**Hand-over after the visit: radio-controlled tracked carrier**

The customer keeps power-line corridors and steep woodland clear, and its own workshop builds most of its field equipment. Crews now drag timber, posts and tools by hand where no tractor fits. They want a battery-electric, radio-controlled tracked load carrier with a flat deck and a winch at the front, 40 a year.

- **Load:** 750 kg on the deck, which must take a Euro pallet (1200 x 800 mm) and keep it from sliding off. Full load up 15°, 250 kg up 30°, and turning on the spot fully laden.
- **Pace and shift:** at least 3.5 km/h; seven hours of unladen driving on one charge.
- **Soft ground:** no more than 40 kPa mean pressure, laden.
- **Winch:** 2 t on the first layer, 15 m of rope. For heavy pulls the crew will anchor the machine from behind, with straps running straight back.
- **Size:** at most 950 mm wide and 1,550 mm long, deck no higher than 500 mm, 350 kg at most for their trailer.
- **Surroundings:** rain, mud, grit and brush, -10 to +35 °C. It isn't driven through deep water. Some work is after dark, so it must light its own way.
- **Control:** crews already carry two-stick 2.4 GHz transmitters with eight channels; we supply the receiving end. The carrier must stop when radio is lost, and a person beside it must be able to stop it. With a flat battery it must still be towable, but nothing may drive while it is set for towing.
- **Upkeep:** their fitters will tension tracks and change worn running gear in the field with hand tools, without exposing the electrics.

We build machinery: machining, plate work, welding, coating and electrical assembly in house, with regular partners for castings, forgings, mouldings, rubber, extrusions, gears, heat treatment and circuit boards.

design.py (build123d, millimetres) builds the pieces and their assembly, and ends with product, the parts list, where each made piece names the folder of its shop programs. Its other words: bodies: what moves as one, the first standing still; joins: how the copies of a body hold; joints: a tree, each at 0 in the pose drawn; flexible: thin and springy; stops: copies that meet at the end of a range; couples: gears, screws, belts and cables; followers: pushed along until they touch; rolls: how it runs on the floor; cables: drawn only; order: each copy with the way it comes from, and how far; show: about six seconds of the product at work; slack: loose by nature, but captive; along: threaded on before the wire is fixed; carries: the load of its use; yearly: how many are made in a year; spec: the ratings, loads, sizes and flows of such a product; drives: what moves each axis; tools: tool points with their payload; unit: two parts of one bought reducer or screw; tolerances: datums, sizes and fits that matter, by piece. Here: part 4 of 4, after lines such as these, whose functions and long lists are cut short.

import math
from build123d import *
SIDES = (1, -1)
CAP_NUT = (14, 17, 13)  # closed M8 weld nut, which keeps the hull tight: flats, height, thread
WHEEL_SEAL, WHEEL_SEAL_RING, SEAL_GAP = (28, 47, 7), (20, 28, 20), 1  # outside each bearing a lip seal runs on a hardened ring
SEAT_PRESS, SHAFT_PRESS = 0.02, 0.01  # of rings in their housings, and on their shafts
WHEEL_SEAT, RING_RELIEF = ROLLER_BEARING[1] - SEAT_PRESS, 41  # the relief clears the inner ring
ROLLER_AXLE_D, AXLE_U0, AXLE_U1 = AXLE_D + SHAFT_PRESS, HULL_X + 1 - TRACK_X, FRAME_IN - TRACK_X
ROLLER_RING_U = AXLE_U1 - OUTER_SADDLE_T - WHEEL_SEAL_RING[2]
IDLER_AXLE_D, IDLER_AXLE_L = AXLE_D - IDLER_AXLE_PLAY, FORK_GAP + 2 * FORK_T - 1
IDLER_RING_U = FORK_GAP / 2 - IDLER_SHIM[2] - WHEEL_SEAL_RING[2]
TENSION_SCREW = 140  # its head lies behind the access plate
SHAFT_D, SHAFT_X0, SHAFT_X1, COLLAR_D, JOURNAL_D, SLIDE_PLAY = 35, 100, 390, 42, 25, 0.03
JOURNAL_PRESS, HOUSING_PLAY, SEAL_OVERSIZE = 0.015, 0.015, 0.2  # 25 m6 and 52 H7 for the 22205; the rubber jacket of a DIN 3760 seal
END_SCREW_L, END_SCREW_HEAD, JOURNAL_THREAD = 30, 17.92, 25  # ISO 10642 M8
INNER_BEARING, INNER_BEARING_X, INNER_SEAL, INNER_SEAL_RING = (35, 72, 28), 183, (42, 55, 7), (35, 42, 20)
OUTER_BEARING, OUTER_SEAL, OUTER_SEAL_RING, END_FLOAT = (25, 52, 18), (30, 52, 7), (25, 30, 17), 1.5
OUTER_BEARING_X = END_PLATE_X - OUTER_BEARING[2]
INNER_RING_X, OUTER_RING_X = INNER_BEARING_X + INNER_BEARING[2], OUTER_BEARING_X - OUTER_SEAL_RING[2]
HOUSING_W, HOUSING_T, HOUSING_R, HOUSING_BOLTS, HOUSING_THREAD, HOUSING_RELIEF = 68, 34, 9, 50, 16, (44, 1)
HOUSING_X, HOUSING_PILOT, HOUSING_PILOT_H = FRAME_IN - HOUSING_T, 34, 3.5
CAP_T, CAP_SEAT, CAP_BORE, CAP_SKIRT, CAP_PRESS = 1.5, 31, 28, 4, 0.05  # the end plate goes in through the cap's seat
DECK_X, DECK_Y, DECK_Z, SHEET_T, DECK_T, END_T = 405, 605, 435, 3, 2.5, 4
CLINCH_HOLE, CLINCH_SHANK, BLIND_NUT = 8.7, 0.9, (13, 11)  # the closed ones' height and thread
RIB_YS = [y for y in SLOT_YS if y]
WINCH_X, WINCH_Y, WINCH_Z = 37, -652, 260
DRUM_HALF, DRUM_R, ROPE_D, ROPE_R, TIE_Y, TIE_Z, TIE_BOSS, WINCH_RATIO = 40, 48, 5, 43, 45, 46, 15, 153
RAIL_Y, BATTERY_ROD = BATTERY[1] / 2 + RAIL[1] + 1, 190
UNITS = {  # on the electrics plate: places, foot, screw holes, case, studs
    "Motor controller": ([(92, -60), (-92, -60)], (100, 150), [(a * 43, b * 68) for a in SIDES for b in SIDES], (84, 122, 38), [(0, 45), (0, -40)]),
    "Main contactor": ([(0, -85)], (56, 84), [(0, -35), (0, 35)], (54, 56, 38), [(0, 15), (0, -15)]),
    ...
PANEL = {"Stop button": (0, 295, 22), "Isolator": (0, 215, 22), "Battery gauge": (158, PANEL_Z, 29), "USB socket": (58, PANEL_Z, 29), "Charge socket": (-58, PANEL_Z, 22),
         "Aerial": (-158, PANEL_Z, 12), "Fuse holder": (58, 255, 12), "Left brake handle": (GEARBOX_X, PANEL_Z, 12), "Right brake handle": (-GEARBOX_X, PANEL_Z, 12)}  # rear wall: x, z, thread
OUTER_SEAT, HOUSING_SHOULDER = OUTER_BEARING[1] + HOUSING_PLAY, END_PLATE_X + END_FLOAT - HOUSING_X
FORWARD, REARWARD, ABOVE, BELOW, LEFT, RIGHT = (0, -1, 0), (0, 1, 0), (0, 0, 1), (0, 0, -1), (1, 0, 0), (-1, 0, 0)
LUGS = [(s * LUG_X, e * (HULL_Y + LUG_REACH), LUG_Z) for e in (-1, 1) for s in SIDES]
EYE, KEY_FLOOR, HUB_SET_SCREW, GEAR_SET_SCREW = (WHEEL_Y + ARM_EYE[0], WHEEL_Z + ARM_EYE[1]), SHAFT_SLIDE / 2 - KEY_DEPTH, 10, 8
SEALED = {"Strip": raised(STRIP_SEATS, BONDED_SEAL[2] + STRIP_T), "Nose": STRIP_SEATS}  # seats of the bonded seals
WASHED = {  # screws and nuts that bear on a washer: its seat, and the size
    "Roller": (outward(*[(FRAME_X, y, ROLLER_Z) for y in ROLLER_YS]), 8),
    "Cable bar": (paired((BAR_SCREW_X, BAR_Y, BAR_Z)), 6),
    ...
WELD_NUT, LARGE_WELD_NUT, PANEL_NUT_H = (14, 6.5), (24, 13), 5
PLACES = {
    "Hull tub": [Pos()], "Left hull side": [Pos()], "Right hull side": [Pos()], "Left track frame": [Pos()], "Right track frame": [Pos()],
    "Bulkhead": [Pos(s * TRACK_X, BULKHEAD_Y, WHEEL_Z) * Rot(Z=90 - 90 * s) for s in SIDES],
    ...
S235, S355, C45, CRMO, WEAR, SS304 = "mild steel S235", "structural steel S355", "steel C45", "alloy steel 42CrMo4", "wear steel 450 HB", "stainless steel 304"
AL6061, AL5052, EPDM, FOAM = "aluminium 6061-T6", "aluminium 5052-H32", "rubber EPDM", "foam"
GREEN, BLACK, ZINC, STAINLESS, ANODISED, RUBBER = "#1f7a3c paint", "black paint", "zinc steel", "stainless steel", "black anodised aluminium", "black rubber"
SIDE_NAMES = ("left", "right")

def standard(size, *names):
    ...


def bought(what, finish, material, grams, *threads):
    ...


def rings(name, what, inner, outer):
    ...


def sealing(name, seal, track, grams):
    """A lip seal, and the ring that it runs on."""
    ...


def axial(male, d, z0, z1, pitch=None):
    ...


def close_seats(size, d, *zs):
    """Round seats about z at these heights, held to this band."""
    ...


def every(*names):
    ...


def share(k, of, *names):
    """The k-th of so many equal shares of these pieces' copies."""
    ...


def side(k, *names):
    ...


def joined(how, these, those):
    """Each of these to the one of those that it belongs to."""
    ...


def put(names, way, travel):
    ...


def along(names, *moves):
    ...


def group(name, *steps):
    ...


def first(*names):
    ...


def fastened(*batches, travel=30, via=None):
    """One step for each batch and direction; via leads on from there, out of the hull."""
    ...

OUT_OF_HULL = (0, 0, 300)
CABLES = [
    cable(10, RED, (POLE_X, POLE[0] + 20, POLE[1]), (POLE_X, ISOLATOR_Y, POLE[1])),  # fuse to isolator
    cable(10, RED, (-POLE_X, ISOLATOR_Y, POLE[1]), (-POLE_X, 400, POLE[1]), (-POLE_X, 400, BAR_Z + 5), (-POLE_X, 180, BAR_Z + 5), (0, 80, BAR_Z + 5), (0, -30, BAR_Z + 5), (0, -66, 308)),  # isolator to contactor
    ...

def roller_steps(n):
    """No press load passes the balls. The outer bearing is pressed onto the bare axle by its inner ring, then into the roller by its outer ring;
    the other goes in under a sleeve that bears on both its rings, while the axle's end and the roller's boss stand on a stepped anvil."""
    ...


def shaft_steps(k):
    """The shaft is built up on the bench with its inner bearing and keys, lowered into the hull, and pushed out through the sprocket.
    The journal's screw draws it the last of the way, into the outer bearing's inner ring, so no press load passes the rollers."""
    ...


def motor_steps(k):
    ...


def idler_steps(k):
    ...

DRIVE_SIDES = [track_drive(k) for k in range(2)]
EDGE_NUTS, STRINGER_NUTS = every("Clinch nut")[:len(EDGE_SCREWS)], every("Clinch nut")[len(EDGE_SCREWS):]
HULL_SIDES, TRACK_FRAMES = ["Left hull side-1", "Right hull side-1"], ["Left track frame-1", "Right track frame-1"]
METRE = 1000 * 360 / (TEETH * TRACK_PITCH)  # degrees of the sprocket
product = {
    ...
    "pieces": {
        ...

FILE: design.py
        **rings("Roller", "ball bearing 6204-2RS C4", 35, 70), **rings("Idler", "double-row angular contact ball bearing 3204-2RS C3", 55, 105),
        **rings("Shaft", "sealed spherical roller bearing BS2-2207-2RS, 35 x 72 x 28", 190, 330), **rings("Journal", "spherical roller bearing 22205, 25 x 52 x 18", 65, 115),
        **sealing("Roller", WHEEL_SEAL, WHEEL_SEAL_RING, 47), **sealing("Idler", WHEEL_SEAL, WHEEL_SEAL_RING, 47),
        **sealing("Shaft", INNER_SEAL, INNER_SEAL_RING, 66), **sealing("Journal", OUTER_SEAL, OUTER_SEAL_RING, 28),
        "Shaft clip": {**bought("circlip DIN 471 35 x 1.5", "blackened steel", "spring steel", 4), "flexible": True},
        "Bore clip": {**bought("circlip DIN 472 72 x 2.5", "blackened steel", "spring steel", 18), "flexible": True},
        "Arm bush": bought("rubber bush in steel sleeves, 13 x 30 x 20", ZINC, S235, 45),
        **{name: bought("parallel key DIN 6885 A 10 x 8 x 70", "steel", C45, 43) for name in ("Hub key", "Gear key")},
        "Motor key": bought("parallel key DIN 6885 A 6 x 6 x 28", "steel", C45, 8),
        **{name: bought("closed weld nut M8", GREEN, S235, 12, axial(False, 8, 0, CAP_NUT[2])) for name in ("Lid nut", "Flange nut")},
        "Vent nut": bought("closed self-clinching nut M6", ZINC, S235, 7, axial(False, 6, -CLINCH_SHANK, BLIND_NUT[1])),
        "Rod nut": bought("weld nut DIN 929 M8", GREEN, S235, 6, axial(False, 8, 0, WELD_NUT[1])),
        "Tension nut": bought("weld nut DIN 929 M16", GREEN, S235, 28, axial(False, 16, 0, LARGE_WELD_NUT[1])),
        **{name: bought("shim rings DIN 988 20 x 28, in steps of 0.1", STAINLESS, SS304, grams) for name, grams in (("Roller shim", 9), ("Idler shim", 5))},
        **{f"{name} seal": bought("bonded sealing washer 8.7 x 16 x 1, steel with NBR lip", ZINC, S235, 1) for name in SEALED},
        **standard("ORING 90x3.5", "Flange O-ring"),
        "Deck screw": bought("flanged button head screw ISO 7380-2 M6x12", STAINLESS, SS304, 5, axial(True, 6, 0, -12)),
        **{name: bought(f"flat sealing washer for M{d}", RUBBER, EPDM, 0.5) for name, d in (("Panel seal", 22), ("Large panel seal", 29), ("Small panel seal", 12), ("Gland seal", 16))},
        # Every screw and rod that goes into a tapped hole, weld nut or clinch nut is set in medium thread-locker, but for the tension screws; no join says so
        **standard("ISO4762 M3x6", "Board screw"), **standard("ISO4762 M4x10", "Unit screw"),
        **standard("ISO4762 M6x12", "Access screw", "Cable bar screw"), **standard("ISO4762 M6x16", "Lamp screw", "Vent screw"),
        **standard("ISO4762 M8x16", "Housing screw"), **standard("ISO4762 M8x20", "Roller screw", "Lid screw"), **standard("ISO4762 M8x25", "Motor screw", "Flange screw"),
        **standard("ISO4762 M8x30", "Idler screw", "Sprocket screw", "Saddle screw", "Fairlead screw"), **standard("ISO4762 M10x20", "Clamp screw"),  # the wheels' screws are of class 10.9
        **standard(f"ISO10642 M8x{END_SCREW_L}", "Journal screw"),  # class 10.9, tightened to 25 N m
        **standard(f"ISO4026 M8x{HUB_SET_SCREW}", "Hub set screw"), **standard(f"ISO4026 M6x{GEAR_SET_SCREW}", "Gear set screw"),
        **standard("ISO4017 M8x20", "Strip screw", "Ear bolt", "Arm bolt"), **standard("ISO4017 M8x25", "Shelf bolt"), **standard("ISO4017 M8x30", "Winch bolt"),
        **standard("ISO4017 M10x25", "Axle bolt"), **standard("ISO4017 M12x40", "Anchor bolt"),
        **standard("ISO7040 M8", "Strip nut", "Fairlead nut", "Shelf nut", "Battery nut", "Ear nut"), **standard("ISO4032 M8", "Plate nut"), **standard("ISO4032 M16", "Lock nut"), **standard("CLINCH M6", "Clinch nut", "Access nut"),
        **standard(f"ISO4017 M16x{TENSION_SCREW}", "Tension screw"), **standard(f"ROD M8x{BATTERY_ROD}", "Battery rod"),
        **{f"{name} washer": {"bought": f"ISO7089 M{size}"} for name, (_, size) in WASHED.items()},
    },
    "bodies": {"frame": ["Hull tub-1"], **DRIVE_SIDES[0]["bodies"], **DRIVE_SIDES[1]["bodies"], "winch drum": every("Winch drum", "Winch rope", "Rope sleeve"), "winch armature": every("Winch armature"),
               **{f"shackle {k + 1}": share(k, len(LUGS), "Shackle", "Shackle pin") + ["Hook-1"] * (k == 0) for k in range(len(LUGS))}},
    "joins": [  # MIG welds; the hull's seams, tab slots and bend reliefs are welded tight, and dressed flat under the gasket
        *joined("weld", HULL_SIDES + every("Backing angle", "Nose rib", "Lug beam", "Cross plate", "Belly rib", "Anchor block", "Winch shelf", "Shackle lug"), ["Hull tub-1"]),
        *joined("weld", HULL_SIDES + every("Nose rib", "Winch shelf"), ["Backing angle-1"]), *joined("weld", every("Nose rib"), ["Winch shelf-1"]),
        *joined("weld", every("Shackle lug"), ["Backing angle-1", "Lug beam-1"]), *joined("weld", every("Battery rail"), every("Cross plate")),
        *[[wall, across, "weld"] for wall in HULL_SIDES for across in every("Cross plate", "Lug beam", "Battery rail")],
        *[[rib, across, "weld"] for rib in every("Belly rib") for across in every("Cross plate")],
        *[join for name in ("Inner saddle", "Anchor block", "Flange nut") for join in joined("weld", every(name), HULL_SIDES)],
        *[join for name in ("Outer saddle", "Fork guide") for join in joined("weld", every(name), TRACK_FRAMES)],
        *joined("weld", TRACK_FRAMES, HULL_SIDES), *joined("weld", every("Deck bearer"), HULL_SIDES), *joined("weld", every("Cable bar tab"), HULL_SIDES),
        *joined("weld", every("Tension nut"), every("Bulkhead")), *joined("press", every("Access nut"), TRACK_FRAMES),
        *[join for web in ("Bulkhead", "Frame gusset") for walls in (TRACK_FRAMES, HULL_SIDES) for join in joined("weld", every(web), walls)],
        *joined("weld", every("Lid nut"), HULL_SIDES), *joined("weld", every("Rod nut"), ["Battery rail-2", "Battery rail-1"] * 2),
        *joined("weld", every("Front deck end", "Rear deck end", "Deck baffle", "Deck rib"), ["Deck tub-1"]),
        *[[stringer, other, "weld"] for stringer in every("Deck stringer") for other in every("Front deck end", "Rear deck end", "Deck baffle", "Deck rib")],
        *joined("weld", every("Upper guard rail", "Lower guard rail"), ["Front deck end-1"]),
        *joined("weld", every("Guard bar"), every("Upper guard rail")), *joined("weld", every("Guard bar"), every("Lower guard rail")),
        *joined("weld", every("Fork arm"), every("Fork yoke")), *joined("weld", every("Fork bar"), every("Fork arm")),
        *joined("press", EDGE_NUTS + every("Vent nut"), ["Deck tub-1"]), *joined("press", STRINGER_NUTS, every("Deck stringer")),

        *[join for wheel, seat in (("Roller", "Roller"), ("Idler", "Idler hub"), ("Shaft", "Bearing flange"))
          for part in ("outer ring", "lip seal") for join in joined("press", every(f"{wheel} {part}"), every(seat))],
        *[join for name in ("Journal lip seal", "Housing cap") for join in joined("press", every(name), every("Bearing housing"))],
        *[join for name in ("Roller inner ring", "Roller seal ring") for join in joined("press", every(name), every("Roller axle"))],
        *[join for name in ("Shaft inner ring", "Shaft seal ring", "Journal inner ring", "Journal seal ring") for join in joined("press", every(name), every("Drive shaft"))],
        *joined("snap", every("Shaft clip"), every("Drive shaft")), *joined("snap", every("Bore clip"), every("Bearing flange")), *joined("press", every("Arm bush"), every("Torque arm")),
        *joined("glue", every("Lamp lens"), every("Lamp")), *joined("glue", every("Battery pad"), ["Electrics plate-1"]), ["Hook-1", "Shackle-1", "linked"],
    ],
    "joints": [*DRIVE_SIDES[0]["joints"], *DRIVE_SIDES[1]["joints"],
               *[{"name": name, "type": "hinge", "on": "frame", "moves": name, "at": [WINCH_X, WINCH_Y, WINCH_Z], "axis": list(LEFT)} for name in ("winch drum", "winch armature")],
               *[{"name": f"shackle {k + 1}", "type": "hinge", "on": "frame", "moves": f"shackle {k + 1}", "at": list(at), "axis": list(LEFT), "slack": True} for k, at in enumerate(LUGS)]],
    "couples": [*DRIVE_SIDES[0]["couples"], *DRIVE_SIDES[1]["couples"],
                {"follows": "winch armature", "drive": "winch drum", "ratio": WINCH_RATIO, "between": ["Winch armature-1", "Winch drum-1"], "unit": True}],
    "stops": DRIVE_SIDES[0]["stops"] + DRIVE_SIDES[1]["stops"],
    "followers": DRIVE_SIDES[0]["followers"] + DRIVE_SIDES[1]["followers"],
    "drives": [  # 8 N m, 15 at the peak, through 40:1 at 92%: 75 rpm, 3.9 km/h. A laden turn on the spot takes 400 N m. The winch pulls 2 t on its first layer.
        *[{"joint": f"{name} sprocket", "by": side(k, "Motor stator", "Motor rotor"), "rated": 292, "peak": 550, "speed": 450, "brake": True} for k, name in enumerate(SIDE_NAMES)],
        {"joint": "winch drum", "by": ["Winch motor-1", "Winch armature-1"], "rated": 275, "peak": 555, "speed": 155, "brake": True}],
    "tools": [{"on": "Deck sheet-1", "at": [0, 0, DECK_Z], "payload_kg": 750}],
    "carries": [{"on": ["Deck sheet-1"], "newtons": 7360}],
    "rolls": {"along": list(FORWARD), "wheels": [[f"{name} sprocket", f"Sprocket-{k + 1}"] for k, name in enumerate(SIDE_NAMES)], "driven_by": "left sprocket"},
    # Rings that turn under their load stay tight on these seats; the press takes up some of the bearings' play, so the idlers' are C3, and the rollers', with both rings tight, C4
    "tolerances": {
        "Roller": {"features": close_seats("JS7", WHEEL_SEAT, *[s * ROLLER_RING_U for s in SIDES])},
        "Idler hub": {"features": close_seats("JS7", WHEEL_SEAT, *[s * IDLER_RING_U for s in SIDES])},
        # The rollers' seal rings are held and sealed by their press alone; the idler's axle goes in by hand
        "Roller axle": {"features": close_seats("js7", ROLLER_AXLE_D, 0)},
        "Idler axle": {"features": close_seats("js7", IDLER_AXLE_D, 0)},
        "Drive shaft": {"features": close_seats("js7", SHAFT_D + SHAFT_PRESS, INNER_RING_X - SHAFT_X0) + close_seats("js6", JOURNAL_D + JOURNAL_PRESS, OUTER_BEARING_X - SHAFT_X0)},
        # The 22205's outer ring stands still under its load, and slides; the cap stays tight
        "Bearing housing": {"features": close_seats("JS7", OUTER_SEAT, OUTER_BEARING_X - HOUSING_X) + close_seats("JS7", CAP_SEAT, HOUSING_T)},
        "Housing cap": {"features": close_seats("js7", CAP_SEAT + CAP_PRESS, -CAP_SKIRT / 2)}},
    "cables": CABLES,
    "order": [
        first("Hull tub-1"), put(["Backing angle-1"], REARWARD, 60), put(every("Nose rib"), REARWARD, 160), put(["Winch shelf-1"], FORWARD, 30), put(every("Shackle lug")[:2], FORWARD, 30),
        put(["Lug beam-1"], FORWARD, 20), put(every("Shackle lug")[2:], REARWARD, 30),
        put(every("Belly rib"), ABOVE, 300), put(every("Cross plate"), ABOVE, 300), put(every("Battery rail"), ABOVE, 300), put(every("Rod nut"), ABOVE, 300),
        *[step for k, name in enumerate(SIDE_NAMES) for out, back in [((SIDES[k], 0, 0), (-SIDES[k], 0, 0))] for step in (
            group(f"{name} hull side", first(HULL_SIDES[k]), put(side(k, "Lid nut"), BELOW, 20), put(side(k, "Deck bearer"), ABOVE, 20), put(side(k, "Cable bar tab", "Anchor block"), back, 20),
                  put(side(k, "Inner saddle", "Flange nut"), out, 20)),
            put([f"@{name} hull side"], out, 60),
            group(f"{name} track frame", first(TRACK_FRAMES[k]), *fastened(side(k, "Access nut")), put(side(k, "Outer saddle"), back, 20), put(side(k, "Fork guide"), FORWARD, 250)),
            put([f"@{name} track frame"], out, 30),
            group(f"{name} bulkhead", first(*side(k, "Bulkhead")), *fastened(side(k, "Tension nut"))), put([f"@{name} bulkhead"], BELOW, 150), put(side(k, "Frame gusset"), BELOW, 150))],
        *[step for k, name in enumerate(SIDE_NAMES) for step in (  # after coating
            group(f"{name} tensioner", first(*side(k, "Tension screw")), put(side(k, "Lock nut"), FORWARD, TENSION_SCREW)), along([f"@{name} tensioner"], (0, 170, 0), (0, 0, -150)))],
        *[step for n in range(6) for step in roller_steps(n)], *shaft_steps(0), *shaft_steps(1), *motor_steps(0), *motor_steps(1), *idler_steps(0), *idler_steps(1),
        *fastened(every("Nose seal")), put(["Nose strip-1"], FORWARD, 20), *fastened(every("Strip seal"), every("Strip screw")), *fastened(every("Strip nut"), every("Gland seal"), every("Gland"), travel=80, via=OUT_OF_HULL), *fastened(every("Gland nut")),
        *fastened(every("Panel seal")[:3] + every("Large panel seal", "Small panel seal")), along(["Isolator-1"], (0, -100, 0), OUT_OF_HULL), put([f"{name}-1" for name in PANEL if name != "Isolator"], REARWARD, 50), *fastened(["Panel nut-3"], travel=45),
        *[along([copy], (0, -50, 0), (-math.copysign(15, at.position.X), 0, 0), OUT_OF_HULL) for name, n in (("Panel nut", 2), ("Large panel nut", 2), ("Small panel nut", 4)) for copy, at in zip(every(name)[:n], PLACES[name])],
        put(["Drive battery-1"], ABOVE, 300), put(["Terminal fuse-1"], REARWARD, 20), put(every("Battery rod"), ABOVE, 300), put(every("Plate nut"), ABOVE, 120),
        group("electrics", first("Electrics plate-1"), put(every(*UNITS), ABOVE, 30), *fastened(every("Unit screw"), every("Standoff")), put(["Control board-1"], ABOVE, 60), *fastened(every("Board screw")),
              put(every("Battery pad"), BELOW, 15)),
        put(["@electrics"], ABOVE, 100), *fastened(every("Battery washer"), every("Battery nut")),
        put(["Cable bar-1"], ABOVE, 40), *fastened(every("Cable bar washer"), every("Cable bar screw"), travel=20),
        group("winch plate", first("Winch plate-1"), put(["Fairlead-1"], FORWARD, 30), *fastened(every("Fairlead screw"), every("Fairlead nut"))), put(["@winch plate"], FORWARD, 180),
        *fastened(every("Shelf bolt"), every("Shelf nut")),
        put(every("Winch motor", "Winch gear case", "Winch knob", "Winch drum", "Winch rope", "Rope sleeve", "Winch armature", "Winch tie bar", "Winch tie screw"), ABOVE, 150), *fastened(every("Winch washer"), every("Winch bolt")),
        group("hook", first("Shackle-1"), {"put": ["Hook-1"], "along": "Shackle-1"}),  # the open shackle is threaded through the hook's throat
        along(["@hook"], (0, -30, -12), (0, -150, 0)), put(every("Shackle")[1:], BELOW, 30), *fastened(every("Shackle pin"), travel=36),
        group("deck", first("Deck tub-1"), put(EDGE_NUTS + every("Vent nut"), BELOW, 15), put(["Deck baffle-1"], FORWARD, 650),
              *[put([rib], FORWARD if y < 0 else REARWARD, 650) for y, rib in sorted(zip(RIB_YS, every("Deck rib")), key=lambda p: abs(p[0]))],
              *[step for k, stringer in enumerate(every("Deck stringer")) for step in (
                  group(f"stringer {k + 1}", first(stringer), put(STRINGER_NUTS[5 * k:5 * k + 5], BELOW, 30)), put([f"@stringer {k + 1}"], ABOVE, 40))],
              put(["Front deck end-1"], FORWARD, 20), put(["Rear deck end-1"], REARWARD, 20), put(every("Upper guard rail", "Lower guard rail"), FORWARD, 20), put(every("Guard bar"), FORWARD, 20),
              put(every("Grommet"), FORWARD, 10), *[along([copy], (0, 0, 30), (100, 0, 0), (0, 0, 100)) for copy in ("Panel seal-4", "Deck plug-1")], put(["Panel nut-4"], BELOW, 30),
              *fastened(every("Panel seal")[4:], every("Side stop"), travel=60), *[along([copy], (-s * 55, 0, 0), (0, 0, 100)) for s, copy in zip(SIDES, every("Panel nut")[4:])],
              *[along([copy], (0, 0, 2), (125, 0, 0), (0, 0, 110)) for copy in every("Vent seal", "Fan", "Air outlet")], *fastened(every("Vent screw"), travel=110),
              *[put(side(k, "Lamp", "Lamp reflector", "Lamp lens", "Lamp end screw"), (s, 0, 0), 180) for k, s in enumerate(SIDES)], *fastened(every("Lamp washer"), every("Lamp screw")),
              put(every("Corner bracket"), ABOVE, 60), *fastened(every("Ear washer"), every("Ear bolt")),
              *[along([copy], Plane(at).z_dir * 30, (-math.copysign(45, at.position.X), 0, 0), (0, 0, 60)) for copy, at in zip(every("Ear nut"), PLACES["Ear nut"])]),
        put(["Hull gasket-1"], ABOVE, 20), put(["@deck"], ABOVE, 40), *fastened(every("Lid washer"), every("Lid screw"), travel=110),
        put(["Deck sheet-1"], ABOVE, 90), *fastened(every("Deck screw")),
    ],
    "show": [{"move": {"left sprocket": METRE, "right sprocket": METRE}, "seconds": 2}, {"light": True, "seconds": 0.5}, {"move": {"winch drum": 360}, "seconds": 1.5}, {"move": {"winch drum": 0}, "seconds": 1},
             {"move": {"left sprocket": 0, "right sprocket": 0}, "seconds": 2}],
    "spec": {"size": [888, 1400, 505], "grams": 285000, "volts": 51.2, "watts": 5000,
             "loads": [{"on": "Winch drum-1", "newtons": 19600, "way": list(FORWARD), "at": [WINCH_X, WINCH_Y, WINCH_Z - 28]},
                       *[{"joint": f"{name} sprocket", "newton_metres": 550} for name in SIDE_NAMES]]},
}
